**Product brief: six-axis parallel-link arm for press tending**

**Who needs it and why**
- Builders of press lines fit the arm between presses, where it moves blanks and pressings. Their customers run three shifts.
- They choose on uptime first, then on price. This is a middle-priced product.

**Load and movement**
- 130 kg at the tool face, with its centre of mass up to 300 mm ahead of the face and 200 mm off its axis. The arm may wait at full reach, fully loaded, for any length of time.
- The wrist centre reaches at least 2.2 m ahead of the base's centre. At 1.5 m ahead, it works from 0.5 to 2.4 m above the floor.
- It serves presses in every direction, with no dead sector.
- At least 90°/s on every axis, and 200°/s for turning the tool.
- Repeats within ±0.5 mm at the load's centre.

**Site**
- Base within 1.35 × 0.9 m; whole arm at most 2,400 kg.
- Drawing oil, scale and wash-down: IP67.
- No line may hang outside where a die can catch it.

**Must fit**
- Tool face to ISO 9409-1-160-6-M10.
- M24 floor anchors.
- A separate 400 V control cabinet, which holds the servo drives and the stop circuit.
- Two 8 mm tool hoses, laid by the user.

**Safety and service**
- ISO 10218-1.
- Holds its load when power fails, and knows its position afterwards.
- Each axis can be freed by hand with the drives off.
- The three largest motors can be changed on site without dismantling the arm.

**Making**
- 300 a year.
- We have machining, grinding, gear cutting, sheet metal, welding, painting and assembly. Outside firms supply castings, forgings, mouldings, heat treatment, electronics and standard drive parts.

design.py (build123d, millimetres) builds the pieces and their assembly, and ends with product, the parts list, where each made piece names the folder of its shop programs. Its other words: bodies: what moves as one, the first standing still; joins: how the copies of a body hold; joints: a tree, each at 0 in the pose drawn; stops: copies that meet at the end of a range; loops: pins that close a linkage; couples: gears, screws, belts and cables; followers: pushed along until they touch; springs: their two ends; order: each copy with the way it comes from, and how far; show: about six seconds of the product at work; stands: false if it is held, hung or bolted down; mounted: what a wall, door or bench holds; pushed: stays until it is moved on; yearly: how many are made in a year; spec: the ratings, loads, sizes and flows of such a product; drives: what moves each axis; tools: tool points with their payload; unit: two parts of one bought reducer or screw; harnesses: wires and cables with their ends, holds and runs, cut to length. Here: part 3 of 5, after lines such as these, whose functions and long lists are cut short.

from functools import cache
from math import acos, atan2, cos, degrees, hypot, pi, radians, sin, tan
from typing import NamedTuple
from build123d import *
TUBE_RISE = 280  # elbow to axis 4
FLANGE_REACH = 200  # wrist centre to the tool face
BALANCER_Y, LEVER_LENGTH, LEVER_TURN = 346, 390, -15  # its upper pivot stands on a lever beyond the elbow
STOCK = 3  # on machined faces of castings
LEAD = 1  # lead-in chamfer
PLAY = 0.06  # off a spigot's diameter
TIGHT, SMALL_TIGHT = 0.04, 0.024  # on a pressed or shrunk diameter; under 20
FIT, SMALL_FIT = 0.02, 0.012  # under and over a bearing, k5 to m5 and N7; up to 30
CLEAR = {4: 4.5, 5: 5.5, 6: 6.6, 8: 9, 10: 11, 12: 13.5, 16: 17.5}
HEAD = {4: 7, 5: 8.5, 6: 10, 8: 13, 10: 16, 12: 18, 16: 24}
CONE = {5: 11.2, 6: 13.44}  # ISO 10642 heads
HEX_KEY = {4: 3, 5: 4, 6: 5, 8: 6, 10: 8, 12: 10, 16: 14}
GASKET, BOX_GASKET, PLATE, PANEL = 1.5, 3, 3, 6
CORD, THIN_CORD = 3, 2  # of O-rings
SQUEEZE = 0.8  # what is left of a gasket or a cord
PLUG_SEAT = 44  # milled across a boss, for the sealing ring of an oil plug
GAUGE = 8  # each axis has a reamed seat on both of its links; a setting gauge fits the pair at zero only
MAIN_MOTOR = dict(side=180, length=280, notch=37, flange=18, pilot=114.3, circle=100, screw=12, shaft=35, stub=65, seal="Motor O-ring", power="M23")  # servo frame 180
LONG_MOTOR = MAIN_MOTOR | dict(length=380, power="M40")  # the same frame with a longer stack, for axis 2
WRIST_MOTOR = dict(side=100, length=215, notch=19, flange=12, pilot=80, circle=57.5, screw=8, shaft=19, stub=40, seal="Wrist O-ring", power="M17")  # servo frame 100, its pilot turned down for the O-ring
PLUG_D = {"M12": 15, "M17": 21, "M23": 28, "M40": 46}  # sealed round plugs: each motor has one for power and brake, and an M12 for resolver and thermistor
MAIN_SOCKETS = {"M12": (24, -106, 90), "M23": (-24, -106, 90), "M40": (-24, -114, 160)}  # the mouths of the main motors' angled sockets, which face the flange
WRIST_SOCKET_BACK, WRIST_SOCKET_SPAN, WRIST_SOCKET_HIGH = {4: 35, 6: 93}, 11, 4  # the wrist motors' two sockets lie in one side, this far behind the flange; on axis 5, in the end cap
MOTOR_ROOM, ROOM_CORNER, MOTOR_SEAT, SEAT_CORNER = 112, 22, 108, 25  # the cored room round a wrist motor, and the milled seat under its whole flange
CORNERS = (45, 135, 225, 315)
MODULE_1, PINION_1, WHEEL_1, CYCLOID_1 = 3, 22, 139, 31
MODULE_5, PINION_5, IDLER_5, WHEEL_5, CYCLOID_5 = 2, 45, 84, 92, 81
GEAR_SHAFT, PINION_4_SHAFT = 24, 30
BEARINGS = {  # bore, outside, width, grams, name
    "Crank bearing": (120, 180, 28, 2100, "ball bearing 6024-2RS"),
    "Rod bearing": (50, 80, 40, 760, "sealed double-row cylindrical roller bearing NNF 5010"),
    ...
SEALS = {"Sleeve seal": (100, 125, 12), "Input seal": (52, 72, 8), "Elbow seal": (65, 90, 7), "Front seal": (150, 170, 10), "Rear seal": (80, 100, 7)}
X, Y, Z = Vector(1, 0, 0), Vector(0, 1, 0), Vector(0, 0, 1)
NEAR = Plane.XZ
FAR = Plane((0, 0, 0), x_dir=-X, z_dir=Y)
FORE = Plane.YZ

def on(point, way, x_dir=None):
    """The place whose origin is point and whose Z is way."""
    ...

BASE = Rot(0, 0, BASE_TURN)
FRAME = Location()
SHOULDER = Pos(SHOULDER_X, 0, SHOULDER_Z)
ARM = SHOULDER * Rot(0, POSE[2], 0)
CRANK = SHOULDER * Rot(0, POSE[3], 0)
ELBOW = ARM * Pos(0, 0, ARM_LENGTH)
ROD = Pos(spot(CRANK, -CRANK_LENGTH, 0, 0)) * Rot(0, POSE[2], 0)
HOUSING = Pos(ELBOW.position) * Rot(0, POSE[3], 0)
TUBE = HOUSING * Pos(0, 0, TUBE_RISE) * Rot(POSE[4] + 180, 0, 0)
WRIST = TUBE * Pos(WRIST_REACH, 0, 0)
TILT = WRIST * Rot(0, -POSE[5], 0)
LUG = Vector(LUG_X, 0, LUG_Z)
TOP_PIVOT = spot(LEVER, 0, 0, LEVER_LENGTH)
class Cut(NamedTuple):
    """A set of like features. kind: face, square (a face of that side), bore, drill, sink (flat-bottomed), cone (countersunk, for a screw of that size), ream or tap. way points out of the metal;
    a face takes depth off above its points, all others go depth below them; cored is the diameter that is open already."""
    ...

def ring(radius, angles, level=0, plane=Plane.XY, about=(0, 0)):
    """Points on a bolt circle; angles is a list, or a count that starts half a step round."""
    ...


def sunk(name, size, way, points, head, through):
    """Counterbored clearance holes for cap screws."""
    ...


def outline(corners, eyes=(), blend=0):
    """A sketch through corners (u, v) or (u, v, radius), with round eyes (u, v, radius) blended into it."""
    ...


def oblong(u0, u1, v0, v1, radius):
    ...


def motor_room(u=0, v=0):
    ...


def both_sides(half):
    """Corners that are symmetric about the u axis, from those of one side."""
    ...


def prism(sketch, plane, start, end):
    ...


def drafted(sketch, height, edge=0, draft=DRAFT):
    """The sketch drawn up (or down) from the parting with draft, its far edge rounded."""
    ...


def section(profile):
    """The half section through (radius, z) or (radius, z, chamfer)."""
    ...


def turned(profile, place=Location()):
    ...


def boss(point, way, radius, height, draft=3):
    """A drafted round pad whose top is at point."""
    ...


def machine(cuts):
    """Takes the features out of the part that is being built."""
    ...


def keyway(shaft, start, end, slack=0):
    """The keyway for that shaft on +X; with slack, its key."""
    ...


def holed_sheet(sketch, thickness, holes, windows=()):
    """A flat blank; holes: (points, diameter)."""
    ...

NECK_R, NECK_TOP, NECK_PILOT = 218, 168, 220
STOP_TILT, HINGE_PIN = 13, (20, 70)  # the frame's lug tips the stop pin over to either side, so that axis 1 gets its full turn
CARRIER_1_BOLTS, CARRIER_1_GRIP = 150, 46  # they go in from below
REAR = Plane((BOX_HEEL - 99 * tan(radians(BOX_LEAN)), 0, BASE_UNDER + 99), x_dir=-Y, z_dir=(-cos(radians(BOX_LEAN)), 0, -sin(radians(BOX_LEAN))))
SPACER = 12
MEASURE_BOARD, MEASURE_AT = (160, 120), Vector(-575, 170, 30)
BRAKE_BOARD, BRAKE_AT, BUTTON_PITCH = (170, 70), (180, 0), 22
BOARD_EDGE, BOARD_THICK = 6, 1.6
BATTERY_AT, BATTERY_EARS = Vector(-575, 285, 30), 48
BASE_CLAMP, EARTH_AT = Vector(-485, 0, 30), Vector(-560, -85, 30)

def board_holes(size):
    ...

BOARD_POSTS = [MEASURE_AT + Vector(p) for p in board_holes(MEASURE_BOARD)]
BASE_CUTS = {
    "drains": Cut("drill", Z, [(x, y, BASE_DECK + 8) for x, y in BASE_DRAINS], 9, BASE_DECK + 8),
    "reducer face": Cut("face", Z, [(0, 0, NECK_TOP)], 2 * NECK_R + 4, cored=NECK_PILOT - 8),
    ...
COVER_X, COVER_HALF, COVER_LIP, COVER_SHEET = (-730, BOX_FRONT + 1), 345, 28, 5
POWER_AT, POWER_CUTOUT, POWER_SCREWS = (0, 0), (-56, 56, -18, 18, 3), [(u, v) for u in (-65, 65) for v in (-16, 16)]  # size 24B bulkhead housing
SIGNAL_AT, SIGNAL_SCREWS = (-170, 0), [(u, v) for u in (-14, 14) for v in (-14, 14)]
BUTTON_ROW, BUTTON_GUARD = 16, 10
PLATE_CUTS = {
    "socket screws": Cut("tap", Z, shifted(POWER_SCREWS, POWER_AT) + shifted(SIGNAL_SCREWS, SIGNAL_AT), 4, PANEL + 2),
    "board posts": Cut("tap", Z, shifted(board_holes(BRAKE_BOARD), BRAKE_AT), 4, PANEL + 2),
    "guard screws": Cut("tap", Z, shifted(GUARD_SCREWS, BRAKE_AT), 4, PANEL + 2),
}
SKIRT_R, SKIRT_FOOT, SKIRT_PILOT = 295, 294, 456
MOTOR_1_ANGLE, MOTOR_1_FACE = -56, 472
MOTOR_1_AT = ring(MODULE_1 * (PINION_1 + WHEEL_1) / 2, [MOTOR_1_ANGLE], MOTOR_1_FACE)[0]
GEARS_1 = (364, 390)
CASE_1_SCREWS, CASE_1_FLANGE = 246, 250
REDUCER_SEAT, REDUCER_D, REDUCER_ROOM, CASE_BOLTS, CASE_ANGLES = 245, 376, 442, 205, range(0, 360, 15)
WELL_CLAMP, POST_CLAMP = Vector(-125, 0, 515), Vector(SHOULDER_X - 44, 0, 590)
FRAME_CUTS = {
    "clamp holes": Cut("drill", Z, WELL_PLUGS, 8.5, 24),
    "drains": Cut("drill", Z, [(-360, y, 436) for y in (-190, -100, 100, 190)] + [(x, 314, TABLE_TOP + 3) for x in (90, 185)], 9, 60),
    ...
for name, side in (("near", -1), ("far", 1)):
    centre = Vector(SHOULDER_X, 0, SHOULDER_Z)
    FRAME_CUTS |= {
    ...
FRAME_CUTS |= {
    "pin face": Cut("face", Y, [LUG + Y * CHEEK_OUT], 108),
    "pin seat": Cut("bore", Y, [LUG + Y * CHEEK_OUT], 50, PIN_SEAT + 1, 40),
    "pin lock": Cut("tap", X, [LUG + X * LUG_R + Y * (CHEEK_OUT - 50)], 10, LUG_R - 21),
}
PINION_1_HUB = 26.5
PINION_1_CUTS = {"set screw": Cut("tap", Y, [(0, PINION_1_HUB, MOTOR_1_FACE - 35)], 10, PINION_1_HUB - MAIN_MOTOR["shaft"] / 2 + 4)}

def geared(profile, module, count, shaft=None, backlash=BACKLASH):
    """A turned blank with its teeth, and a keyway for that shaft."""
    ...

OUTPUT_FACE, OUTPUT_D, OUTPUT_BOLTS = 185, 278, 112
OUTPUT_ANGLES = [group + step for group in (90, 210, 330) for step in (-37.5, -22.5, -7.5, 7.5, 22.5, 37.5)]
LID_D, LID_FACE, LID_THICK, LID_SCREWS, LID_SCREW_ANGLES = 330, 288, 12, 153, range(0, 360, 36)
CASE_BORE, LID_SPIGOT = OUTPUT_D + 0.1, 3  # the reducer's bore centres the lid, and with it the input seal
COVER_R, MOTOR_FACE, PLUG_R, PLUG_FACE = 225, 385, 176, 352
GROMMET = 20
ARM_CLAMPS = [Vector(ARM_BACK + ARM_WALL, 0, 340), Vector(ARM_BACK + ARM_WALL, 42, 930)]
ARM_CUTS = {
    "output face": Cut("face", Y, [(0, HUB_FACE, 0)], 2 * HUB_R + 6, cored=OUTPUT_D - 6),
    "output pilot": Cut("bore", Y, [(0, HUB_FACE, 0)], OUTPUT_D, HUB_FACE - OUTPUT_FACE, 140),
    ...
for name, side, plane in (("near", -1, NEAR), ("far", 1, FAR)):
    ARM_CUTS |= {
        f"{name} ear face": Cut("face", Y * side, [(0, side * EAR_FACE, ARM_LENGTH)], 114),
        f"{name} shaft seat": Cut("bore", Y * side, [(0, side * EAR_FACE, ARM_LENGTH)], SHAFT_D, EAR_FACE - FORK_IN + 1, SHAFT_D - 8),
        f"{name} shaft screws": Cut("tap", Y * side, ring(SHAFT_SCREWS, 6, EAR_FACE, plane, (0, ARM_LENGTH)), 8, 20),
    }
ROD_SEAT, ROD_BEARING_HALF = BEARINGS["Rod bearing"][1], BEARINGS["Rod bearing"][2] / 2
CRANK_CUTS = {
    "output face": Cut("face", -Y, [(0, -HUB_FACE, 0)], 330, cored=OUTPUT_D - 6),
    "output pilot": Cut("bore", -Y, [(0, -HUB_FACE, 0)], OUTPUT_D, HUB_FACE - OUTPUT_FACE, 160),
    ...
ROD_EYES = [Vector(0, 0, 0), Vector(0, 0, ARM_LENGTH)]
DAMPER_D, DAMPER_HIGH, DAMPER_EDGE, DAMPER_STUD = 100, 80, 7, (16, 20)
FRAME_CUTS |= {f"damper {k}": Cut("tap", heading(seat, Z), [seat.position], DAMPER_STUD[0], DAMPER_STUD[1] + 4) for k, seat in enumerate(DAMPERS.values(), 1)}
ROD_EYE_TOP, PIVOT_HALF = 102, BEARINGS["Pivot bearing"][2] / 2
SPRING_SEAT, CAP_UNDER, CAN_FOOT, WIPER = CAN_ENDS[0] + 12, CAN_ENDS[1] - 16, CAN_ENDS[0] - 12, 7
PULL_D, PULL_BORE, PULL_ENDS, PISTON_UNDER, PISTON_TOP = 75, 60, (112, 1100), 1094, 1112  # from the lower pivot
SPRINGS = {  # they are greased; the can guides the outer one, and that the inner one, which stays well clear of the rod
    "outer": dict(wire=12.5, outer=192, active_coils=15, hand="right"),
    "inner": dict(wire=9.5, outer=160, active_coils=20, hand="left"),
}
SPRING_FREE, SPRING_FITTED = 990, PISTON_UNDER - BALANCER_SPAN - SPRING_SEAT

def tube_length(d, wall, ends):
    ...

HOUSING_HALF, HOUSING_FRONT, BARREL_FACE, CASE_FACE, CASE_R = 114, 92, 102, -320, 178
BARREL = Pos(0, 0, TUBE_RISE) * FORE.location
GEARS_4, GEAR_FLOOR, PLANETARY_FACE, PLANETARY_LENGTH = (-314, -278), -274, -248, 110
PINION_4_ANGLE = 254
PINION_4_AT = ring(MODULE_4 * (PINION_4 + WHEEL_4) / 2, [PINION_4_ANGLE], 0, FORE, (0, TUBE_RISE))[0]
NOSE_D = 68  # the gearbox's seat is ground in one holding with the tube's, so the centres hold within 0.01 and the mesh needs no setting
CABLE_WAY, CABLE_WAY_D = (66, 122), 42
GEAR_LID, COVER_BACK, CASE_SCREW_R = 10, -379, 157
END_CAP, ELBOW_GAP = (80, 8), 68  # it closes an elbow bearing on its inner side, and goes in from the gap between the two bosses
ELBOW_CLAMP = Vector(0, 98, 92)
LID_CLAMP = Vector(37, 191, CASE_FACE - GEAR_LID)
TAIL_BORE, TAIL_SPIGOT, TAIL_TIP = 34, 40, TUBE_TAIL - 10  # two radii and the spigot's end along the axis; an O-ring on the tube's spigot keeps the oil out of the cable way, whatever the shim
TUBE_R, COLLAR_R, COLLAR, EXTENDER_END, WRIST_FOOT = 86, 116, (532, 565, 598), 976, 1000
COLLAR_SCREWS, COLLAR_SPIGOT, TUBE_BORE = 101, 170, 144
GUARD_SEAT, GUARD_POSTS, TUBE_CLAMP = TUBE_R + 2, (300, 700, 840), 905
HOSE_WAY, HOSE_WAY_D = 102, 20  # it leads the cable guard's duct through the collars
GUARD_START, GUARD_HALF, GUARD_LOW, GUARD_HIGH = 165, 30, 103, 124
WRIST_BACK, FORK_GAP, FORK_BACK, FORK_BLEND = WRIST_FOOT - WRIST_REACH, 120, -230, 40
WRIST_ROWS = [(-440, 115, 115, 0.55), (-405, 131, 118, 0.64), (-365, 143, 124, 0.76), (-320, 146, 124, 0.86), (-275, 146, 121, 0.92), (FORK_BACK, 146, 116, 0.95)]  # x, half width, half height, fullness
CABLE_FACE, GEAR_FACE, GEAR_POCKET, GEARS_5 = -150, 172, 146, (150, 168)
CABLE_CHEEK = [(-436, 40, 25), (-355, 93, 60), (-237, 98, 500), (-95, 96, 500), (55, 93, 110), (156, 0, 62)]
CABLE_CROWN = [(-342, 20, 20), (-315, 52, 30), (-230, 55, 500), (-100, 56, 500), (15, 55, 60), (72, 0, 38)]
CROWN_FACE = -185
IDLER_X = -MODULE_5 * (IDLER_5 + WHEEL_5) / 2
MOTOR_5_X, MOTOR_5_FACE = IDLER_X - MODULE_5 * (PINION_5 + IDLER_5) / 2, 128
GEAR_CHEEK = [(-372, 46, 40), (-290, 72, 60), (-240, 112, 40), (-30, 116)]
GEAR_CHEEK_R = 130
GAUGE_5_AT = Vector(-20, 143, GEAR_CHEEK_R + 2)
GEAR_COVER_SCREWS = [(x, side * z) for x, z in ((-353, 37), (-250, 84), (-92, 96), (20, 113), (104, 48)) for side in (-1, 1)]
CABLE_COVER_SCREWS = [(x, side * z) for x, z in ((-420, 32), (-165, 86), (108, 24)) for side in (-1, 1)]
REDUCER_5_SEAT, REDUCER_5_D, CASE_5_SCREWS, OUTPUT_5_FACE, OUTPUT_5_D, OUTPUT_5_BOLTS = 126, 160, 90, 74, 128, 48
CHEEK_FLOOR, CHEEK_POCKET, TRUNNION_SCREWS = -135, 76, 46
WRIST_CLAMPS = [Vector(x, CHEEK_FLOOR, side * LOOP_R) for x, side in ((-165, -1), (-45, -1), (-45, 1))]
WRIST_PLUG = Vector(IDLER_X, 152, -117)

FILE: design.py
WRIST_CUTS = {
    "cross holes": Cut("drill", Y, [(x, GEAR_POCKET, 0) for x in (-392, IDLER_X)], 6.8, 64),
    "cheek holes": Cut("drill", Y, [(x, GEAR_FACE + STOCK, z) for x, z in GEAR_COVER_SCREWS[6:8]], 5, 56),
    "clamp holes": Cut("drill", -Y, WRIST_CLAMPS, 6.8, 18),
    "drain": Cut("drill", -Y, [(IDLER_X, CHEEK_FLOOR, 0)], 6.8, 18),
    "foot face": Cut("face", -X, [(WRIST_BACK, 0, 0)], 270, cored=TUBE_BORE - 4),
    "foot pilot": Cut("bore", -X, [(WRIST_BACK, 0, 0)], COLLAR_SPIGOT, 6, TUBE_BORE),
    "foot screws": Cut("tap", -X, ring(COLLAR_SCREWS, 10, WRIST_BACK, FORE), 12, 22),
    "foot dowel": Cut("ream", -X, ring(COLLAR_SCREWS, [0], WRIST_BACK, FORE), 8, 12),
    "reducer room": Cut("bore", Y, [(0, GEAR_FACE, 0)], 198, GEAR_FACE - REDUCER_5_SEAT, REDUCER_5_D - 6),
    "reducer seat": Cut("bore", Y, [(0, REDUCER_5_SEAT, 0)], REDUCER_5_D, 23, REDUCER_5_D - 6),
    "case screws": Cut("tap", Y, ring(CASE_5_SCREWS, 10, REDUCER_5_SEAT, FAR), 8, 15),
    "motor pilot": Cut("bore", Y, [(MOTOR_5_X, GEAR_POCKET, 0)], WRIST_MOTOR["pilot"], 22, 74),
    "idler pin": Cut("ream", Y, [(IDLER_X, GEAR_POCKET, 0)], 20, 28),
    "gauge seat": Cut("ream", Z, [GAUGE_5_AT], GAUGE, 14),
    "gear cover screws": Cut("tap", Y, [(x, GEAR_FACE, z) for x, z in GEAR_COVER_SCREWS], 6, 13),
    "plug seat": Cut("face", -Z, [WRIST_PLUG], PLUG_SEAT),
    "oil plug": Cut("tap", -Z, [WRIST_PLUG], 20, 35),
    "motor face": Cut("square", -Y, [(MOTOR_5_X, MOTOR_5_FACE, 0)], MOTOR_SEAT, STOCK + 0.5, 74),
    "motor screws": Cut("tap", -Y, ring(WRIST_MOTOR["circle"], CORNERS, -MOTOR_5_FACE, NEAR, (MOTOR_5_X, 0)), 8, 21),
    "trunnion face": Cut("face", -Y, [(0, CHEEK_FLOOR - 2, 0)], 118, cored=60),
    "trunnion seat": Cut("bore", -Y, [(0, CHEEK_FLOOR - 2, 0)], 76, 18, 70),
    "trunnion screws": Cut("tap", -Y, ring(TRUNNION_SCREWS, CORNERS, 2 - CHEEK_FLOOR, NEAR), 6, 11),
    "cable cover screws": Cut("tap", -Y, [(x, CABLE_FACE, z) for x, z in CABLE_COVER_SCREWS], 6, 14),
    "clamps": Cut("tap", -Y, WRIST_CLAMPS, 8, 21),
}


def wrist_body():
    """The swell from the round foot to the root of the fork."""
    with BuildPart() as part:
        for x, half_y, half_z, full in WRIST_ROWS:
            with BuildSketch(FORE.offset(x)):
                with BuildLine():
                    for u, v in ((u * half_y, v * half_z) for u in (-1, 1) for v in (-1, 1)):
                        Bezier((u, 0), (u, v * full), (u * full, v), (0, v))
                make_face()
        loft()
    return part.part


def gear_cheek():
    return outline(both_sides(GEAR_CHEEK), [(0, 0, GEAR_CHEEK_R)], 60)


@cache
def wrist_housing_blank():
    back = WRIST_BACK - STOCK
    with BuildPart() as part:
        add(wrist_body())
        add(turned([(0, back), (COLLAR_R, back), (COLLAR_R, WRIST_ROWS[0][0]), (0, WRIST_ROWS[0][0])], FORE.location))
        add(prism(outline(both_sides(CABLE_CHEEK)), NEAR, FORK_GAP, STOCK - CABLE_FACE))
        add(prism(gear_cheek(), NEAR, -GEAR_FACE - STOCK, -FORK_GAP))
        add(prism(outline([(WRIST_BACK + 1, -90), (WRIST_BACK + 1, -GUARD_HIGH), (-436, CABLE_FACE + 3), (-380, CABLE_FACE + 3), (-380, -90)]), Plane.XY, -GUARD_HALF, GUARD_HALF))
        add(prism(oblong(-48, 4, 124, 164, 3), Plane.XY, 110, GAUGE_5_AT.Z))  # pad for the setting gauge
        for side in (-1, 1):  # blends at the root of the fork
            add(prism(outline([(FORK_BACK - 2, side * (FORK_GAP + 2)), (FORK_BACK + FORK_BLEND, side * (FORK_GAP + 2)), (FORK_BACK - 2, side * (FORK_GAP - FORK_BLEND))]), Plane.XY, -92, 92))
        add([boss((0, 104, 0), -Y, 100, 17, 20), boss(WRIST_PLUG - Z * STOCK, -Z, 18, 8 + STOCK)])
    return part.part


def wrist_housing_rooms():
    """The room for the axis 5 motor, the gear pocket and the cable pocket."""
    with BuildPart() as part:
        add(prism(oblong(-122, 110, -88, 88, 64), FORE, -372, FORK_BACK - 14))
        add(turned([(0, WRIST_BACK - 30), (TUBE_BORE / 2, WRIST_BACK - 30), (TUBE_BORE / 2, -450), (86, -430), (86, -365), (0, -365)], FORE.location))
        add(prism(motor_room(MOTOR_5_X), NEAR, STOCK - MOTOR_5_FACE, 190))
        add(prism(oblong(-412, -340, -26, 26, 12), NEAR, 0, 190))
        floor = HOSE_WAY_D / 2 - HOSE_WAY
        add(prism(outline([(WRIST_BACK - 10, floor), (-455, floor, 25), (-440, -160), (WRIST_BACK - 10, -160)]), Plane.XY, -HOSE_WAY_D / 2, HOSE_WAY_D / 2))  # the tool's hoses come out here
        add(prism(outline(both_sides([(-345, CHEEK_POCKET, 20), (CHEEK_POCKET, CHEEK_POCKET, CHEEK_POCKET - 2)])), NEAR, -CHEEK_FLOOR, 190))
        add(boss((0, CHEEK_FLOOR - 2 - STOCK, 0), -Y, 56, 8), mode=Mode.SUBTRACT)
        for x, pocket, floor, bore in ((MOTOR_5_X, 51, GEAR_POCKET, 37), (0, 96, REDUCER_5_SEAT + STOCK, REDUCER_5_D / 2 - STOCK)):
            add(turned([(0, 90), (bore, 90), (bore, floor), (pocket, floor), (pocket, 200), (0, 200)], Pos(x, 0, 0) * FAR.location))
        add(turned([(0, GEAR_POCKET), (90, GEAR_POCKET), (90, 200), (0, 200)], Pos(IDLER_X, 0, 0) * FAR.location))
        add(turned([(0, 90), (35, 90), (35, 180), (0, 180)], NEAR.location))
    return part.part


def make_wrist_housing():
    with BuildPart() as part:
        add(wrist_housing_blank())
        add(wrist_housing_rooms(), mode=Mode.SUBTRACT)
        split(bisect_by=NEAR.offset(-CABLE_FACE), keep=Keep.BOTTOM)
        split(bisect_by=FAR.offset(GEAR_FACE), keep=Keep.BOTTOM)
        machine(WRIST_CUTS)
    return part.part


CROWN, CABLE_COVER_MOUTH = CABLE_FACE - CROWN_FACE, (-400, CHEEK_POCKET + 1, -CHEEK_POCKET - 1, CHEEK_POCKET + 1, 72)
CABLE_COVER_CUTS = sunk("cover screws", 6, Z, [(x, z, CROWN) for x, z in CABLE_COVER_SCREWS], CROWN - 5, CROWN + 1)


def cable_cover_blank():
    with BuildPart() as part:
        for level, corners in ((4, CABLE_CHEEK), (CROWN, CABLE_CROWN)):
            with BuildSketch(Plane.XY.offset(level)):
                add(outline(both_sides(corners)))
        loft(ruled=True)
        add(prism(outline(both_sides(CABLE_CHEEK)), Plane.XY, -STOCK, 4))
        with Locations(Pos(-376, 0, 14) * Rot(0, -7, 0)):
            add(drafted(oblong(-80, 0, -100, 8, 4), 30, draft=-10), mode=Mode.SUBTRACT)  # recess behind the hoses' outlet
    return part.part


def cable_cover_room():
    with BuildPart() as part:
        for level, room in ((-STOCK - 1, CABLE_COVER_MOUTH), (CROWN - 5, (-330, 42, -50, 50, 44))):
            with BuildSketch(Plane.XY.offset(level)):
                add(oblong(*room))
        loft(ruled=True)
    return part.part


def make_wrist_cable_cover():
    with BuildPart() as part:
        add(cable_cover_blank())
        add(cable_cover_room(), mode=Mode.SUBTRACT)
        split(bisect_by=Plane.XY, keep=Keep.TOP)
        machine(CABLE_COVER_CUTS)
    return part.part


GEAR_COVER = 6


def make_wrist_gear_cover():
    return holed_sheet(gear_cheek(), GEAR_COVER, [(GEAR_COVER_SCREWS, CLEAR[6])])


def make_gear_cover_gasket():
    return holed_sheet(gear_cheek(), GASKET, [(GEAR_COVER_SCREWS, CLEAR[6]), ([(MOTOR_5_X, 0)], 102), ([(IDLER_X, 0)], 180), ([(0, 0)], 200)])


def make_cable_cover_gasket():
    return holed_sheet(outline(both_sides(CABLE_CHEEK)), GASKET, [(CABLE_COVER_SCREWS, CLEAR[6])], [oblong(*CABLE_COVER_MOUTH)])


def gear_5_blank(count, bore):
    tip = MODULE_5 * (count / 2 + 1)
    return [(bore / 2, GEARS_5[0], 0.5), (tip, GEARS_5[0]), (tip, GEARS_5[1]), (bore / 2, GEARS_5[1], 0.5)]


def idler_blank():
    seat = BEARINGS["Idler bearing"][1] - FIT
    return [(24, GEARS_5[0]), *gear_5_blank(IDLER_5, seat)[1:], (seat / 2, GEARS_5[0] + 3), (24, GEARS_5[0] + 3)]


PULLER_CUTS = {"puller threads": Cut("tap", Z, ring(28, (90, 270), GEARS_5[1]), 8, GEARS_5[1] - GEARS_5[0] + 3)}
WHEEL_5_TIGHT = 0.02  # the wheel slides on to its reducer's shaft at 150 C, under its tempering heat


def shrunk_gear(count, shaft, tight):
    with BuildPart() as part:
        add(geared(gear_5_blank(count, shaft - tight), MODULE_5, count, shaft))
        machine(PULLER_CUTS)
    return part.part


def make_axis_5_pinion():
    return shrunk_gear(PINION_5, WRIST_MOTOR["shaft"], SMALL_TIGHT)

def make_axis_5_idler():
    return geared(idler_blank(), MODULE_5, IDLER_5)


def make_axis_5_wheel():
    return shrunk_gear(WHEEL_5, GEAR_SHAFT, WHEEL_5_TIGHT)


def make_idler_pin():
    seat, r = 10 + TIGHT / 2, 15 + SMALL_FIT / 2
    with BuildPart() as part:
        revolve(section([(0, GEAR_POCKET - 16), (seat, GEAR_POCKET - 16, LEAD), (seat, GEAR_POCKET), (19, GEAR_POCKET), (19, GEARS_5[0] + 3), (r, GEARS_5[0] + 3), (r, GEAR_FACE - 1, LEAD), (0, GEAR_FACE - 1)]), Axis.Z)
    return part.part


TILT_BEARING, TRUNNION_TOP = 100, 9 - CHEEK_FLOOR
TRUNNION_CUTS = {"flange screws": Cut("cone", Z, ring(TRUNNION_SCREWS, CORNERS, TRUNNION_TOP), 6, 8)}


def make_wrist_trunnion():
    seat, r = 38 - PLAY / 2, 35 + FIT / 2
    with BuildPart() as part:
        revolve(section([(28, TILT_BEARING, LEAD), (r, TILT_BEARING, LEAD), (r, TILT_BEARING + 16), (seat, TILT_BEARING + 16, 0.5), (seat, 2 - CHEEK_FLOOR), (54, 2 - CHEEK_FLOOR), (54, TRUNNION_TOP, LEAD), (28, TRUNNION_TOP, 4)]), Axis.Z)
        machine(TRUNNION_CUTS)
    return part.part


# ---------------------------------------------------------------- tilt housing, x along axis 6, and tool flange, z along axis 6
TILT_BACK, TILT_HALF, BELL_R, BELL_FACE, MOTOR_6_FACE = -74, 72, 95, 118, 85
REDUCER_6_D, CASE_6_SCREWS, OUTPUT_6_FACE, OUTPUT_6_D, OUTPUT_6_SCREWS, OUTPUT_6_DOWEL = 140, 80, 168, 112, 38, 22
CAP_SCREWS, CAP_LENGTH = ring(65, (0, 90, 180, 270)), 108
SHELF, CARRIER_POST, CARRIER_POSTS = 70, 80, [(17, -9), (17, 9)]  # two posts reach through the trunnion and bear the cable carrier
CARRIER_SHEET, TIE_R, TIE_ANGLE = 2, 38, 60
TILT_CUTS = {
    "bell face": Cut("face", X, [(BELL_FACE, 0, 0)], 2 * BELL_R + 4, cored=70),
    "reducer pilot": Cut("bore", X, [(BELL_FACE, 0, 0)], REDUCER_6_D, 6, 74),
    "motor pilot": Cut("bore", X, [(BELL_FACE - 6, 0, 0)], WRIST_MOTOR["pilot"], 31, 74),
    "case screws": Cut("tap", X, ring(CASE_6_SCREWS, 8, BELL_FACE, FORE), 8, 19),
    "motor screw holes": Cut("drill", X, ring(WRIST_MOTOR["circle"], CORNERS, BELL_FACE - 6, FORE), 6.8, 31),
    "back face": Cut("face", -X, [(TILT_BACK, 0, 0)], 190, cored=100),
    "motor face": Cut("square", -X, [(MOTOR_6_FACE, 0, 0)], MOTOR_SEAT, STOCK + 0.5, 74),
    "motor screws": Cut("tap", -X, ring(WRIST_MOTOR["circle"], CORNERS, MOTOR_6_FACE, FORE), 8, 20),
    "cap screws": Cut("tap", -X, [FORE.offset(TILT_BACK).from_local_coords(p) for p in CAP_SCREWS], 5, 12),
    "output face": Cut("face", Y, [(0, OUTPUT_5_FACE + 5, 0)], 146),
    "output pilot": Cut("bore", Y, [(0, OUTPUT_5_FACE + 5, 0)], OUTPUT_5_D, 5),
    "output bolts": Cut("tap", Y, ring(OUTPUT_5_BOLTS, 12, OUTPUT_5_FACE, FAR), 10, 30),
    "bearing face": Cut("face", -Y, [(0, -TILT_BEARING - 16, 0)], 126, cored=84),
    "bearing seat": Cut("bore", -Y, [(0, -TILT_BEARING - 16, 0)], 100 - FIT, 16, 90),
    "carrier posts": Cut("tap", -Y, [(x, -SHELF, z) for x, z in CARRIER_POSTS], 4, 9),
    "oil way": Cut("drill", -Z, [(104, 0, -BELL_R)], 8, BELL_R - 37),
    "oil plug": Cut("tap", -Z, [(104, 0, -BELL_R)], 12, 15),
    "gauge seat": Cut("ream", Z, [(77, 0, BELL_R - 5)], GAUGE, 14),  # for axes 5 and 6
}


def octagon(half, corner, radius):
    return outline([(u * a, v * b, radius) for u, v, pairs in ((1, 1, 1), (-1, 1, -1), (-1, -1, 1), (1, -1, -1)) for a, b in [(half, half - corner), (half - corner, half)][::pairs]])


def tilt_housing_blank():
    with BuildPart() as part:
        add(prism(octagon(TILT_HALF, 24, 8), FORE, TILT_BACK - STOCK, 70))
        add(turned([(0, 5), (66, 5), (BELL_R - 5, 62), (BELL_R - 5, 92), (BELL_R, 96), (BELL_R, BELL_FACE + STOCK), (0, BELL_FACE + STOCK)], FORE.location))
        add(prism(outline([(-90, 76), (74, 76), (94, 100), (-90, 100)]), Plane.XY, -100, 100), mode=Mode.SUBTRACT)  # clears the axis 5 reducer
        add([Pos(0, 0, side * (TILT_HALF - 1)) * drafted(oblong(-64, 14, -26, 26, 8), side * 3.5, 1.5, 5) for side in (-1, 1)])  # pads
        add([boss((0, OUTPUT_5_FACE + 5 + STOCK, 0), Y, 69, 30), boss((0, -TILT_BEARING - 16 - STOCK, 0), -Y, 59, 65)])
    return part.part


def tilt_housing_rooms():
    with BuildPart() as part:
        add([turned([(0, 0), (radius, 0), (radius, 145), (0, 145)], plane.location) for radius, plane in ((37, FORE), (45, NEAR))])
        add(prism(oblong(8, 60, -60, 60, 3), NEAR, 0, SHELF), mode=Mode.SUBTRACT)  # shelf for the cable carrier
        add(prism(motor_room(), FORE, TILT_BACK - 30, MOTOR_6_FACE - STOCK))
    return part.part


def make_tilt_housing():
    with BuildPart() as part:
        add(tilt_housing_blank())
        add(tilt_housing_rooms(), mode=Mode.SUBTRACT)
        machine(TILT_CUTS)
    return part.part


def make_cable_carrier():  # the lead of axis 6 is tied to its finger
    arm = outline([(11, -15, 5), (44, -15, 12), (44, 23, 12), (10, 43, 3), (6, 36, 3), (26, 24, 3), (11, 15, 4)])
    return holed_sheet(arm, CARRIER_SHEET, [(CARRIER_POSTS, CLEAR[4])])


MOTOR_CAP_CUTS = sunk("cap screws", 5, Z, [p + Z * 12 for p in CAP_SCREWS], 6, 13)


def motor_cap_blank():
    with BuildPart() as part:
        with Locations((0, 0, -STOCK)):
            add(drafted(octagon(TILT_HALF, 24, 8), 8 + STOCK, draft=3))
            add(drafted(octagon(59, 15, 12), CAP_LENGTH + STOCK, 8))
    return part.part


def motor_cap_room():
    return Pos(0, 0, -STOCK) * drafted(octagon(54, 12, 8), CAP_LENGTH + STOCK - 5, 4)


def make_motor_cap():
    with BuildPart() as part:
        add(motor_cap_blank())
        add(motor_cap_room(), mode=Mode.SUBTRACT)
        split(bisect_by=Plane.XY, keep=Keep.TOP)
        machine(MOTOR_CAP_CUTS)
    return part.part


FLANGE_CUTS = {  # ISO 9409-1-160-6-M10
    "tool screws": Cut("tap", Z, ring(80, 6, FLANGE_REACH), 10, 14),
    "tool dowel": Cut("ream", Z, ring(80, [0], FLANGE_REACH), 10, 10),
    "output dowel": Cut("ream", Z, ring(OUTPUT_6_DOWEL, [0], FLANGE_REACH - 8), 8, 26),
    "gauge seat": Cut("ream", Y, [(0, 84, 171)], GAUGE, 12),
    **sunk("output screws", 10, Z, ring(OUTPUT_6_SCREWS, 8, FLANGE_REACH - 8), 11, 25),
}


def make_tool_flange():
    pilot = (OUTPUT_6_D + PLAY) / 2
    with BuildPart() as part:
        revolve(section([(72, 143), (84, 143, LEAD), (84, 176), (90, 184), (100, 187), (100, FLANGE_REACH, LEAD), (50, FLANGE_REACH, LEAD), (50, FLANGE_REACH - 8), (12, FLANGE_REACH - 8),
                         (12, OUTPUT_6_FACE), (pilot, OUTPUT_6_FACE), (pilot, 163, LEAD), (72, 163)]), Axis.Z)
        machine(FLANGE_CUTS)
    return part.part


def bare_board(size):
    return holed_sheet(oblong(-size[0] / 2, size[0] / 2, -size[1] / 2, size[1] / 2, 2), BOARD_THICK, [(board_holes(size), 4.3)])


def make_measurement_board():
    return bare_board(MEASURE_BOARD)


def make_brake_board():
    return bare_board(BRAKE_BOARD)


# ---------------------------------------------------------------- bought parts
@cache
def make_screw(size, length):
    """ISO 4762"""
    r, head, tip = size / 2, HEAD[size] / 2, min(0.12 * size, 0.6)
    with BuildPart() as part:
        revolve(section([(0, -length), (r, -length, tip), (r, 0), (head, 0), (head, size, 0.1 * size), (0, size)]), Axis.Z)
        with BuildSketch(Plane.XY.offset(size)):
            RegularPolygon(HEX_KEY[size] / 2, 6, major_radius=False)
        extrude(amount=-0.55 * size, mode=Mode.SUBTRACT)
    return part.part


@cache
def make_button_screw(length):
    """ISO 7380 M6"""
    with BuildPart() as part:
        revolve(section([(0, -length), (3, -length, 0.6), (3, 0), (5.25, 0), (5.25, 0.5), (4.75, 1.3), (2.1, 3.3), (0, 3.3)]), Axis.Z)
        with BuildSketch(Plane.XY.offset(3.3)):
            RegularPolygon(2, 6, major_radius=False)
        extrude(amount=-2, mode=Mode.SUBTRACT)
    return part.part


@cache
def make_sunk_screw(size, length):
    """ISO 10642"""
    r, head = size / 2, CONE[size] / 2
    with BuildPart() as part:
        revolve(section([(0, -length), (r, -length, 0.6), (r, r - head), (head, 0), (0, 0)]), Axis.Z)
        with BuildSketch():
            RegularPolygon((HEX_KEY[size] - 1) / 2, 6, major_radius=False)
        extrude(amount=-2, mode=Mode.SUBTRACT)
    return part.part


SET_SCREW = 12


@cache
def make_set_screw():
    """ISO 4026 M10"""
    with BuildPart() as part:
        revolve(section([(0, -SET_SCREW), (5, -SET_SCREW, 0.6), (5, 0), (0, 0)]), Axis.Z)
        with BuildSketch():
            RegularPolygon(2.5, 6, major_radius=False)
        extrude(amount=-5, mode=Mode.SUBTRACT)
    return part.part


@cache
def make_dowel(d, length):
    return turned([(0, 0), (d / 2, 0, d / 10), (d / 2, length, d / 10), (0, length)])


@cache
def make_oil_plug():
    with BuildPart() as part:
        revolve(section([(0, -12), (10, -12, 1), (10, 0), (17, 0), (17, 6, 1), (0, 6)]), Axis.Z)
        with BuildSketch(Plane.XY.offset(6)):
            RegularPolygon(5, 6, major_radius=False)
        extrude(amount=-7, mode=Mode.SUBTRACT)
    return part.part


@cache
def make_sealing_plug():
    with BuildPart() as part:
        revolve(section([(0, -10), (6, -10, 0.6), (6, 0), (0, 0)]), Axis.Z)
        with BuildSketch():
            RegularPolygon(3, 6, major_radius=False)
        extrude(amount=-5, mode=Mode.SUBTRACT)
    return part.part


@cache
def make_breather():
    with BuildPart() as part:
        revolve(section([(0, -10), (6, -10, 0.6), (6, 0), (0, 0)]), Axis.Z)
        with BuildSketch():
            RegularPolygon(8.5, 6, major_radius=False)
        extrude(amount=6)
    return part.part


def make_hinge_pin():
    """ISO 8752; it springs open in the base and in the stop pin."""
    d, length = HINGE_PIN
    with BuildPart() as part:
        revolve(section([(d / 2 - 4, 0), (d / 2, 0, 1.5), (d / 2, length, 1.5), (d / 2 - 4, length)]), Axis.Z)
        Box(d, 2, length, align=(Align.MIN, Align.CENTER, Align.MIN), mode=Mode.SUBTRACT)
    return part.part


@cache
def make_bearing_ring(name, outer):
    bore, outside, width = BEARINGS[name][:3]
    r, step = bore / 2, (outside - bore) / 10
    gap = 0.05 * outer
    track = [(r + 2 * step + step * outer, 0), (r + 2 * step + step * outer, 0.2 * width - gap), (r + 3.6 * step + gap, 0.2 * width - gap)]
    track += [(radius, width - z) for radius, z in reversed(track)]
    seat = outside / 2 if outer else r
    return turned([(seat, 0, 1), *track, (seat, width, 1)])


@cache
def make_seal(name):
    """Its lip and its open side, which faces the oil, are toward +Z."""
    shaft, outside, width = SEALS[name]
    r, rim = shaft / 2, outside / 2
    return turned([(r + 1, 0), (rim, 0, 0.5), (rim, width, 0.5), (rim - 2.5, width), (rim - 2.5, 2.5), (r + 3, 2.5), (r + 3, width - 1), (r - 0.2, width - 1), (r - 0.2, width - 2.5)])


def make_rod_wiper():
    r = PULL_D / 2
    return turned([(r - 0.2, 0), (r + 1.5, 0), (r + 3, 2), (r + 3, 0), (42.5, 0), (42.5, WIPER, 0.5), (r + 1, WIPER), (r + 1, 4)])


@cache
def make_end_cap():
    r, width = END_CAP[0] / 2, END_CAP[1]
    return turned([(0, 0), (r, 0), (r, width, 0.5), (r - 2, width), (r - 2, 2), (0, 2)])


O_RINGS = {  # bore, cord
    "Turntable O-ring": (460, CORD), "Carrier O-ring": (250, CORD), "Sleeve O-ring": (95, CORD), "Shoulder O-ring": (380, CORD), "Lid O-ring": (285, CORD), "Port O-ring": (14, CORD),
    "Motor O-ring": (119, THIN_CORD), "Wrist O-ring": (85, THIN_CORD), "Tilt O-ring": (164, THIN_CORD), "Flange O-ring": (144, THIN_CORD), "Barrel O-ring": (175, CORD),
    "Inner output O-ring": (180, CORD), "Outer output O-ring": (255, CORD), "Tilt output O-ring": (115, THIN_CORD), "Wheel O-ring": (2 * TAIL_SPIGOT - 1, CORD),  # they shut in the oil that creeps along the output bolts
}


@cache
def make_o_ring(name):
    bore, cord = O_RINGS[name]
    with BuildPart() as part:
        Torus((bore + cord) / 2, cord / 2)
    return part.part


def ring_groove(name, face, way):
    """The groove for that O-ring in a face that looks up (way = 1) or down (-1)."""
    bore, cord = O_RINGS[name]
    r, half, floor = (bore + cord) / 2, 2 * cord / 3, face - way * SQUEEZE * cord
    return turned([(r - half, face), (r + half, face), (r + half, floor), (r - half, floor)])


def in_groove(face, way, cord=CORD):
    return Pos(0, 0, face - way * SQUEEZE * cord / 2)


def socket_shell(plug, height):
    """The threaded shell of a round socket; its mouth is at that height."""
    r = PLUG_D[plug] / 2 - 1
    return turned([(0, 0), (r, 0, 1), (r, height, 0.5), (r - 1.5, height), (r - 1.5, height - 2), (0, height - 2)])


def angled_socket(plug, motor):
    u, v, mouth = MAIN_SOCKETS[plug]
    d = PLUG_D[plug]
    with BuildPart() as part:
        add(prism(outline([(-motor["side"] / 2, mouth + 8), (v - d / 2, mouth + 8, 2), (v - d / 2, mouth + 8 + d, d / 2), (-motor["side"] / 2, mouth + 8 + d)]), FORE, u - d / 2, u + d / 2))
        with Locations(on((u, v, mouth + 10), -Z)):
            add(socket_shell(plug, 10))
    return part.part


@cache
def make_wrist_motor_sockets():
    with BuildPart() as part:
        add(prism(oblong(-13, 13, -24, 24, 4), Plane.XY, 0, 2))
        for plug, side in ((WRIST_MOTOR["power"], -1), ("M12", 1)):
            with Locations((0, side * WRIST_SOCKET_SPAN)):
                add(socket_shell(plug, WRIST_SOCKET_HIGH))
    return part.part


def motor_stator(motor):
    """The housing with its winding, brake and resolver; the flange face is z = 0."""
    half, length, shaft = motor["side"] / 2, motor["length"], motor["shaft"] / 2 + 0.05
    inner = half - motor["notch"]
    with BuildPart() as part:
        add(prism(octagon(half, half / 5, 2), Plane.XY, 0, length))
        with PolarLocations(0, 4):
            add(prism(outline([(inner, half + 1), (inner, inner, motor["notch"] * 0.7), (half + 1, inner), (half + 1, half + 1)]), Plane.XY, motor["flange"], length), mode=Mode.SUBTRACT)
        add(turned([(0, -3), ((motor["pilot"] - PLAY) / 2, -3, 0.5), ((motor["pilot"] - PLAY) / 2, 0), (0, 0)]))
        with BuildSketch(Plane.XY.offset(length - half / 4)):  # seam of the end cap
            Rectangle(4 * half, 4 * half)
            Rectangle(2 * half - 2, 2 * half - 2, mode=Mode.SUBTRACT)
        extrude(amount=1, mode=Mode.SUBTRACT)
        room = [(r + 0.6, z + (0.6 if k % 4 > 1 else -0.6)) for k, (r, z) in enumerate(rotor_steps(motor))]
        revolve(section([(0, -3), (shaft, -3), (shaft, room[0][1]), *room[1:-1], (0, room[-1][1])]), Axis.Z, mode=Mode.SUBTRACT)
        add(ring_groove(motor["seal"], 0, -1), mode=Mode.SUBTRACT)
        if motor["power"] in MAIN_SOCKETS:
            add([angled_socket(plug, motor) for plug in (motor["power"], "M12")])
        with Locations(*ring(motor["circle"], CORNERS)):
            Hole(CLEAR[motor["screw"]] / 2)
    return part.part


def rotor_steps(motor):
    """The magnet drum, the brake disc and the resolver's rotor."""
    side, length, shaft = motor["side"], motor["length"], motor["shaft"] / 2
    return [point for start, end, size in ((0.14, 0.62, 0.26), (0.72, 0.75, 0.3), (0.85, 0.92, 0.14))
            for point in ((shaft, start * length), (size * side, start * length), (size * side, end * length), (shaft, end * length))]


def motor_rotor(motor):
    steps = rotor_steps(motor)
    with BuildPart() as part:
        revolve(section([(0, -motor["stub"]), (motor["shaft"] / 2, -motor["stub"], 1), *steps[:-1], (0, steps[-1][1])]), Axis.Z)
        add(keyway(motor["shaft"], 2 - motor["stub"], -10, 0.3))
    return part.part


@cache
def make_main_motor(moving):
    return motor_rotor(MAIN_MOTOR) if moving else motor_stator(MAIN_MOTOR)


def make_long_motor(moving):
    return motor_rotor(LONG_MOTOR) if moving else motor_stator(LONG_MOTOR)


@cache
def make_wrist_motor(moving):
    return motor_rotor(WRIST_MOTOR) if moving else motor_stator(WRIST_MOTOR)


def unit_part(profile, cuts=None, less=()):
    """One part of a bought reducer."""
    with BuildPart() as part:
        revolve(section(profile), Axis.Z)
        if cuts:
            machine(cuts)
        if less:
            add(less, mode=Mode.SUBTRACT)
    return part.part


CARRIER_1_TAPS = Cut("tap", -Z, ring(CARRIER_1_BOLTS, 12, NECK_TOP), 16, 28)
CASE_2_TAPS = Cut("tap", Z, ring(LID_SCREWS, LID_SCREW_ANGLES, LID_FACE), 8, 17)
CARRIER_6_TAPS = Cut("tap", Z, ring(OUTPUT_6_SCREWS, 8, OUTPUT_6_FACE), 10, 21)
CARRIER_6_DOWEL = Cut("ream", Z, ring(OUTPUT_6_DOWEL, [0], OUTPUT_6_FACE), 8, 12)


def spacer_tap(length):
    return Cut("tap", Z, [(0, 0, length)], 4, 8)


def race(r, start, end, height, play=0):
    return [(r, start - play), (r + height, start - play), (r + height, end + play), (r, end + play)]


def make_turntable_case():
    pilot = (SKIRT_PILOT - PLAY) / 2
    profile = [(185.1, 212), (234, 212, 3), (234, CASE_1_FLANGE), (259, CASE_1_FLANGE, 2), (259, SKIRT_FOOT, 1), (pilot, SKIRT_FOOT), (pilot, 320, 2), (185.1, 320), *race(185.1, 236, 300, 24, PLAY)[::-1]]
    return unit_part(profile, sunk("screws", 12, -Z, ring(CASE_1_SCREWS, 24, CASE_1_FLANGE), 13, 45), [ring_groove("Turntable O-ring", SKIRT_FOOT, 1)])


def make_turntable_carrier():
    pilot = (NECK_PILOT - PLAY) / 2
    profile = [(65, NECK_TOP - 7), (pilot, NECK_TOP - 7, 1), (pilot, NECK_TOP), (190, NECK_TOP, 1), (190, 211), (185, 211), *race(185, 236, 300, 24), (185, 336), (65, 336), (65, 324), (80, 324), (80, 300), (65, 300)]
    return unit_part(profile, {"bolts": CARRIER_1_TAPS}, [ring_groove("Carrier O-ring", NECK_TOP, -1)])


def make_turntable_centre_gear():
    tip = MODULE_1 * (WHEEL_1 / 2 + 1)
    hub = [(53, 280), (64.95, 280, 1), (64.95, 300.05), (79.95, 300.05), (79.95, 323.95), (64.95, 323.95), (64.95, GEARS_1[0])]
    return geared([*hub, (tip, GEARS_1[0]), (tip, GEARS_1[1]), (53, GEARS_1[1])], MODULE_1, WHEEL_1)


@cache
def make_shoulder_case():
    r, bore, top = (REDUCER_D - PLAY) / 2, CASE_BORE / 2, REDUCER_SEAT + 25
    profile = [(bore, 198), (r, 198, 2), (r, REDUCER_SEAT), (218, REDUCER_SEAT, 1), (218, top, 1), (LID_D / 2, top), (LID_D / 2, LID_FACE), (bore, LID_FACE, 0.5), *race(bore, 208, 240, 12, PLAY)[::-1]]
    holes = {"screws": Cut("drill", Z, ring(CASE_BOLTS, CASE_ANGLES, top), CLEAR[12], 26), "lid": CASE_2_TAPS}
    return unit_part(profile, holes, [ring_groove("Shoulder O-ring", REDUCER_SEAT, -1), ring_groove("Lid O-ring", LID_FACE, 1)])


@cache
def make_shoulder_carrier():
    r, top = (OUTPUT_D - PLAY) / 2, LID_FACE - LID_SPIGOT - 4
    profile = [(0, OUTPUT_FACE), (r, OUTPUT_FACE, 1), *race(r, 208, 240, 12), (r, top), (22, top), (22, 225), (0, 225)]
    return unit_part(profile, sunk("bolts", 16, Z, ring(OUTPUT_BOLTS, OUTPUT_ANGLES, top), 16, 97), [ring_groove(f"{which} output O-ring", OUTPUT_FACE, -1) for which in ("Inner", "Outer")])


@cache
def make_shoulder_input_gear():
    bore, floor, top = (MAIN_MOTOR["shaft"] - TIGHT) / 2, MOTOR_FACE - MAIN_MOTOR["stub"], MOTOR_FACE - 7
    return unit_part([(0, 230), (21.95, 230, 1), (21.95, 282), (26, 282, 2), (26, top), (bore, top), (bore, floor), (0, floor)], less=[keyway(MAIN_MOTOR["shaft"], floor, top)])


OUTPUT_STAGE = GEAR_FLOOR + 46  # behind two bearings 32006 and their spacer; the two stages take 70 from here, and the first lies round the sun on the motor's shaft


def make_planetary_case():
    top, nose, bore = PLANETARY_FACE + PLANETARY_LENGTH, (NOSE_D - FIT) / 2, PINION_4_SHAFT / 2 + 0.05
    with BuildPart() as part:
        add(prism(octagon(50, 10, 2), Plane.XY, PLANETARY_FACE, top))
        add(turned([(0, GEAR_FLOOR), (nose, GEAR_FLOOR, 1), (nose, PLANETARY_FACE), (0, PLANETARY_FACE)]))  # its output bearing stands right behind the pinion
        revolve(section([(0, GEAR_FLOOR), (bore, GEAR_FLOOR), (bore, OUTPUT_STAGE - 0.5), (43, OUTPUT_STAGE - 0.5), (43, top - 4), (40, top - 4), (40, top), (0, top)]), Axis.Z, mode=Mode.SUBTRACT)
        add(ring_groove("Wrist O-ring", PLANETARY_FACE, -1), mode=Mode.SUBTRACT)
        with Locations(*ring(WRIST_MOTOR["circle"], CORNERS, top)):
            Hole(CLEAR[8] / 2)
    return part.part


def make_planetary_carrier():
    top, r = PLANETARY_FACE + PLANETARY_LENGTH, PINION_4_SHAFT / 2
    with BuildPart() as part:
        revolve(section([(0, GEARS_4[0] - 1), (r, GEARS_4[0] - 1, 1), (r, OUTPUT_STAGE), (42.9, OUTPUT_STAGE), (42.9, top - 20), (15.05, top - 20), (15.05, top - 43), (0, top - 43)]), Axis.Z)
        add(keyway(PINION_4_SHAFT, GEARS_4[0] + 1, GEARS_4[1], 0.3))
    return part.part


def sun_gear(face, end):
    """The input gear on a wrist motor whose flange is at z = face."""
    way = 1 if end > face else -1
    bore, mouth, floor = (WRIST_MOTOR["shaft"] - SMALL_TIGHT) / 2, face + way * 7, face + way * WRIST_MOTOR["stub"]
    return unit_part([(0, end), (15, end, 1), (15, mouth), (bore, mouth), (bore, floor), (0, floor)], less=[keyway(WRIST_MOTOR["shaft"], *sorted((mouth, floor)))])


def make_planetary_sun():
    return sun_gear(PLANETARY_FACE + PLANETARY_LENGTH, PLANETARY_FACE + PLANETARY_LENGTH - 42)


def make_tilt_case():
    r, bore, top = (REDUCER_5_D - PLAY) / 2, OUTPUT_5_D / 2 + 0.05, REDUCER_5_SEAT + 12
    profile = [(bore, 85), (r, 85, 2), (r, REDUCER_5_SEAT), (98, REDUCER_5_SEAT, 1), (98, top), (r, top), (r, GEAR_POCKET), (bore, GEAR_POCKET), *race(bore, 92, 122, 7, PLAY)[::-1]]
    return unit_part(profile, {"screws": Cut("drill", Z, ring(CASE_5_SCREWS, 10, top), CLEAR[8], 13)}, [ring_groove("Tilt O-ring", REDUCER_5_SEAT, -1)])


def make_tilt_carrier():
    r = (OUTPUT_5_D - PLAY) / 2
    profile = [(0, OUTPUT_5_FACE), (r, OUTPUT_5_FACE, 1), *race(r, 92, 122, 7), (r, GEAR_POCKET), (12.05, GEAR_POCKET), (12.05, 138), (24, 138), (24, 124), (12.05, 124), (12.05, 94), (0, 94)]
    return unit_part(profile, sunk("bolts", 10, Z, ring(OUTPUT_5_BOLTS, 12, GEAR_POCKET), 18, 73), [ring_groove("Tilt output O-ring", OUTPUT_5_FACE, -1)])


def make_tilt_input_shaft():
    with BuildPart() as part:
        revolve(section([(0, 95), (12, 95), (12, 124.05), (23.95, 124.05), (23.95, 137.95), (12, 137.95), (12, GEARS_5[1], 1), (0, GEARS_5[1])]), Axis.Z)
        add(keyway(GEAR_SHAFT, GEARS_5[0], GEARS_5[1] - 1, 0.3))
    return part.part


def make_flange_case():
    r, bore, top = (REDUCER_6_D - PLAY) / 2, OUTPUT_6_D / 2 + 0.05, BELL_FACE + 14
    profile = [(bore, BELL_FACE - 5), (r, BELL_FACE - 5, 1), (r, BELL_FACE), (91, BELL_FACE), (91, top + 9, 2), (r, top + 9), (r, 160), (bore, 160), *race(bore, 126, 152, 4, PLAY)[::-1]]
    return unit_part(profile, sunk("screws", 8, Z, ring(CASE_6_SCREWS, 8, top + 9), 9, 24), [ring_groove("Flange O-ring", BELL_FACE, -1)])


def make_flange_carrier():
    r = OUTPUT_6_D / 2
    return unit_part([(15.05, BELL_FACE - 4), (r, BELL_FACE - 4), *race(r, 126, 152, 4), (r, OUTPUT_6_FACE, 1), (0, OUTPUT_6_FACE), (0, 150), (15.05, 150)], {"screws": CARRIER_6_TAPS, "dowel": CARRIER_6_DOWEL})


def make_flange_input_gear():
    return sun_gear(MOTOR_6_FACE, 148)


def make_spring(which):
    return tube_length(SPRINGS[which]["outer"], SPRINGS[which]["wire"], (0, SPRING_FITTED))


def make_outer_spring():
    return make_spring("outer")


def make_inner_spring():
    return make_spring("inner")


@cache
def make_grommet():
    r = GROMMET / 2 + 0.2
    return turned([(6.5, -8, 1), (r, -8, 1), (r, 0), (13, 0), (13, 3, 1), (6.5, 3, 1)])


def make_buffer():
    return turned([(0, -10), (5, -10, 0.6), (5, 0), (20, 0), (20, 26, 2), (0, 26)])


@cache
def make_damper():
    r, length = DAMPER_STUD[0] / 2, DAMPER_STUD[1]
    return turned([(0, -length), (r, -length, 0.6), (r, 0), (DAMPER_D / 2, 0), (DAMPER_D / 2, DAMPER_HIGH, DAMPER_EDGE), (0, DAMPER_HIGH)])


CLAMPS = {"Base clamp": (23, 26), "Well clamp": (23, 28), "Arm clamp": (17, 44), "Elbow clamp": (17, 54), "Lid clamp": (14, 28), "Tube clamp": (14, 64), "Wrist clamp": (8, 14)}  # bundle, height


@cache
def make_clamp(name):
    """A rubber-lined clamp on an M8 stud, whose upper half hinges open and latches; the bundle runs along X."""
    d, height = CLAMPS[name]
    with BuildPart() as part:
        revolve(section([(0, -9), (4, -9, 0.6), (4, 0), (7, 0), (7, height - d / 2 - 1), (0, height - d / 2 - 1)]), Axis.Z)
        with BuildSketch(FORE):
            with Locations((0, height)):
                Circle(d / 2 + 3)
                SlotOverall(d + 12, 5)
                Circle(d / 2, mode=Mode.SUBTRACT)
        extrude(amount=8, both=True)
    return part.part


@cache
def make_spacer(length):
    with BuildPart() as part:
        with BuildSketch():
            RegularPolygon(3.5, 6, major_radius=False)
        extrude(amount=length)
        Cylinder(2, 6, align=(Align.CENTER, Align.CENTER, Align.MAX))
        machine({"thread": spacer_tap(length)})
    return part.part


SOCKET_BACK = -16


def make_power_socket():
    with BuildPart() as part:
        add([prism(oblong(-70, 70, -21.5, 21.5, 4), Plane.XY, 0, 5), prism(oblong(-60, 60, -21.5, 21.5, 4), Plane.XY, 5, 29), prism(oblong(-55, 55, -17, 17, 3), Plane.XY, SOCKET_BACK, 0)])
        add(prism(oblong(-55, 55, -17, 17, 3), Plane.XY, 14, 30), mode=Mode.SUBTRACT)
        with Locations(*POWER_SCREWS):
            Hole(CLEAR[4] / 2)
    return part.part


def make_signal_socket():
    with BuildPart() as part:
        add(prism(oblong(-19, 19, -19, 19, 4), Plane.XY, 0, 5))
        revolve(section([(0, SOCKET_BACK), (11.5, SOCKET_BACK), (11.5, 24), (9.5, 24), (9.5, 10), (0, 10)]), Axis.Z)
        with Locations(*SIGNAL_SCREWS):
            Hole(CLEAR[4] / 2)
    return part.part


@cache
def make_button_boot():
    return turned([(0, -PANEL - 6.5), (2, -PANEL - 6.5), (2, -PANEL), (5.5, -PANEL, 1), (5.5, 0), (7.5, 0), (7.5, 4, 2), (0, 4)])


def make_battery():
    with BuildPart() as part:
        add([prism(oblong(-55, 55, -19, 19, 4), Plane.XY, 0, 3), prism(oblong(-38, 38, -19, 19, 4), Plane.XY, 3, 40)])
        with Locations((-BATTERY_EARS, 0), (BATTERY_EARS, 0)):
            Hole(CLEAR[4] / 2)
    return part.part


# ---------------------------------------------------------------- places
SQUEEZED, BOX_SQUEEZED = SQUEEZE * GASKET, SQUEEZE * BOX_GASKET
CONNECTOR_PLATE = BASE * REAR.offset(BOX_SQUEEZED).location
BRAKE_BOARD_PLACE = CONNECTOR_PLATE * Pos(*BRAKE_AT, -SPACER - BOARD_THICK)
MEASURE_BOARD_PLACE = BASE * Pos(MEASURE_AT + Z * SPACER)
DRIVE_2, DRIVE_3 = DRIVES = SHOULDER * FAR.location, SHOULDER * NEAR.location
MAIN_MOTORS = [Pos(MOTOR_1_AT) * Rot(0, 0, 180)] + [drive * Pos(0, 0, MOTOR_FACE) for drive in DRIVES]
PINION_1_PLACE = Pos(MOTOR_1_AT.X, MOTOR_1_AT.Y, 0) * Rot(0, 0, MOTOR_1_ANGLE + 180)
AXIS_4, ALONG_TUBE, AXIS_5, AXIS_6 = HOUSING * BARREL, TUBE * FORE.location, WRIST * FAR.location, TILT * FORE.location
DRIVE_4 = HOUSING * Pos(PINION_4_AT) * FORE.location
PINION_4_PLACE = DRIVE_4 * Rot(0, 0, PINION_4_ANGLE - 180)
IDLER_PLACE = WRIST * Pos(IDLER_X, 0, 0) * FAR.location
WRIST_MOTORS = [DRIVE_4 * Pos(0, 0, PLANETARY_FACE + PLANETARY_LENGTH), WRIST * on((MOTOR_5_X, MOTOR_5_FACE, 0), -Y, -X), TILT * on((MOTOR_6_FACE, 0, 0), -X, -Y)]
MOTORS = {axis: [f"{kind} motor {part}-{k}" for part in ("stator", "rotor")] for axis, (kind, k) in enumerate([("Main", 1), ("Long", 1), ("Main", 2), ("Wrist", 1), ("Wrist", 2), ("Wrist", 3)], 1)}
SIDE_SOCKETS = {axis: on((WRIST_MOTOR["side"] / 2, 0, back), X, Z if axis == 6 else -Z) for axis, back in WRIST_SOCKET_BACK.items()}
WRIST_SOCKETS = [motor * SIDE_SOCKETS.get(axis, Pos(0, 0, WRIST_MOTOR["length"])) for axis, motor in enumerate(WRIST_MOTORS, 4)]
CABLE_CARRIER = TILT * NEAR.offset(SHELF + CARRIER_POST).location
ROD_PIVOTS = [ROD * Pos(eye) for eye in ROD_EYES]
ELBOW_SIDES = [ELBOW * NEAR.location, ELBOW * FAR.location]
LUG_PIVOT = Pos(LUG) * FAR.location

ROD_BEARINGS = [pivot * FAR.offset(-ROD_BEARING_HALF).location for pivot in ROD_PIVOTS]
LEVER_PIVOT = Pos(TOP_PIVOT) * FAR.location
PIVOT_BEARINGS = [pivot * Pos(0, 0, BALANCER_Y - PIVOT_HALF) for pivot in (LEVER_PIVOT, LUG_PIVOT)]
GEAR_LID_PLACE = HOUSING * FORE.offset(-SQUEEZED).location
REAR_COVER_PLACE = GEAR_LID_PLACE * Pos(0, 0, CASE_FACE - GEAR_LID)
SPACERS = [BASE * Pos(p) for p in BOARD_POSTS] + [CONNECTOR_PLATE * on((u, v, 0), -Z) for u, v, _ in PLATE_CUTS["board posts"].points]
CLAMP_PLACES = {
    "Base clamp-1": BASE * Pos(BASE_CLAMP),
    "Well clamp-1": on(WELL_CLAMP, Z, -X),
    "Arm clamp-1": on(POST_CLAMP, X, Z),
    "Arm clamp-2": ARM * on(ARM_CLAMPS[0], X, Z),
    "Arm clamp-3": ARM * on(ARM_CLAMPS[1], X, Z),
    "Elbow clamp-1": HOUSING * on(ELBOW_CLAMP, -Y, (-1, 0, 2)),
    "Lid clamp-1": GEAR_LID_PLACE * on(LID_CLAMP, -Z, (-CABLE_WAY[0], TUBE_RISE - CABLE_WAY[1], 0)),
    "Tube clamp-1": ALONG_TUBE * on((-64, 0, TUBE_CLAMP), X, Z),
    **{f"Wrist clamp-{k}": WRIST * on(p, -Y, X) for k, p in enumerate(WRIST_CLAMPS, 1)},
}


class Fixing(NamedTuple):
    """A set of screws, plugs or dowels that goes in at one step."""

    piece: str
    body: str
    places: list


def fixing(piece, body, link, cut, grip=0):
    return Fixing(piece, body, [link * place for place in cut.places(grip)])


def locking(body, link, cut, reach):
    """A set screw whose tip lies reach below the mouth of its hole."""
    return fixing("Set screw", body, link, cut, SET_SCREW - reach)


# Cap screws are of grade 12.9. Every thread gets thread locker, which also seals those that open into an oil room.
FIXINGS = {
    "turntable carrier": fixing("Screw M16x70", "base", BASE, CARRIER_1_TAPS, CARRIER_1_GRIP),
    "box breather": fixing("Breather", "base", BASE, BASE_CUTS["breather"]),
    "button guard": fixing("Screw M4x16", "base", CONNECTOR_PLATE, PLATE_CUTS["guard screws"], BUTTON_GUARD),
    "turntable drain": fixing("Sealing plug", "base", BASE, BASE_CUTS["drain plug"], -1),
    "earth": fixing("Button screw M6x12", "base", BASE, BASE_CUTS["earth screw"], 1),
    "base cover": fixing("Sunk screw M5x16", "base", BASE, BASE_CUTS["cover screws"], BOX_SQUEEZED + COVER_SHEET),
    "connector plate": fixing("Screw M6x20", "base", BASE, BASE_CUTS["plate screws"], BOX_SQUEEZED + PANEL),
    "sockets": fixing("Screw M4x10", "base", CONNECTOR_PLATE, PLATE_CUTS["socket screws"], 5),
    "battery": fixing("Screw M4x10", "base", BASE, BASE_CUTS["battery screws"], 3),
    "measurement board": Fixing("Screw M4x8", "base", [place * Pos(0, 0, SPACER + BOARD_THICK) for place in SPACERS[:4]]),
    "brake board": Fixing("Screw M4x8", "base", [place * Pos(0, 0, SPACER + BOARD_THICK) for place in SPACERS[4:]]),
    "frame": fixing("Screw M12x60", "frame", FRAME, FRAME_CUTS["reducer screws"], 31),
    "motor 1": fixing("Screw M12x40", "frame", FRAME, FRAME_CUTS["motor screws"], MAIN_MOTOR["flange"]),
    "pinion 1": locking("rotor 1", PINION_1_PLACE, PINION_1_CUTS["set screw"], PINION_1_HUB - MAIN_MOTOR["shaft"] / 2),
    "turntable plugs": fixing("Oil plug", "frame", FRAME, FRAME_CUTS["oil plugs"]),
    "hood": fixing("Button screw M6x12", "frame", FRAME, FRAME_CUTS["hood screws"], PLATE),
    "lead guard 1": fixing("Button screw M6x12", "frame", FRAME, FRAME_CUTS["lead guard screws"], PLATE),
    "output 2": fixing("Screw M16x110", "lower arm", ARM, ARM_CUTS["output bolts"], 80),
    "output 3": fixing("Screw M16x110", "crank", CRANK, CRANK_CUTS["output bolts"], 80),
    "hatches": fixing("Button screw M6x12", "lower arm", ARM, ARM_CUTS["hatch screws"], PLATE),
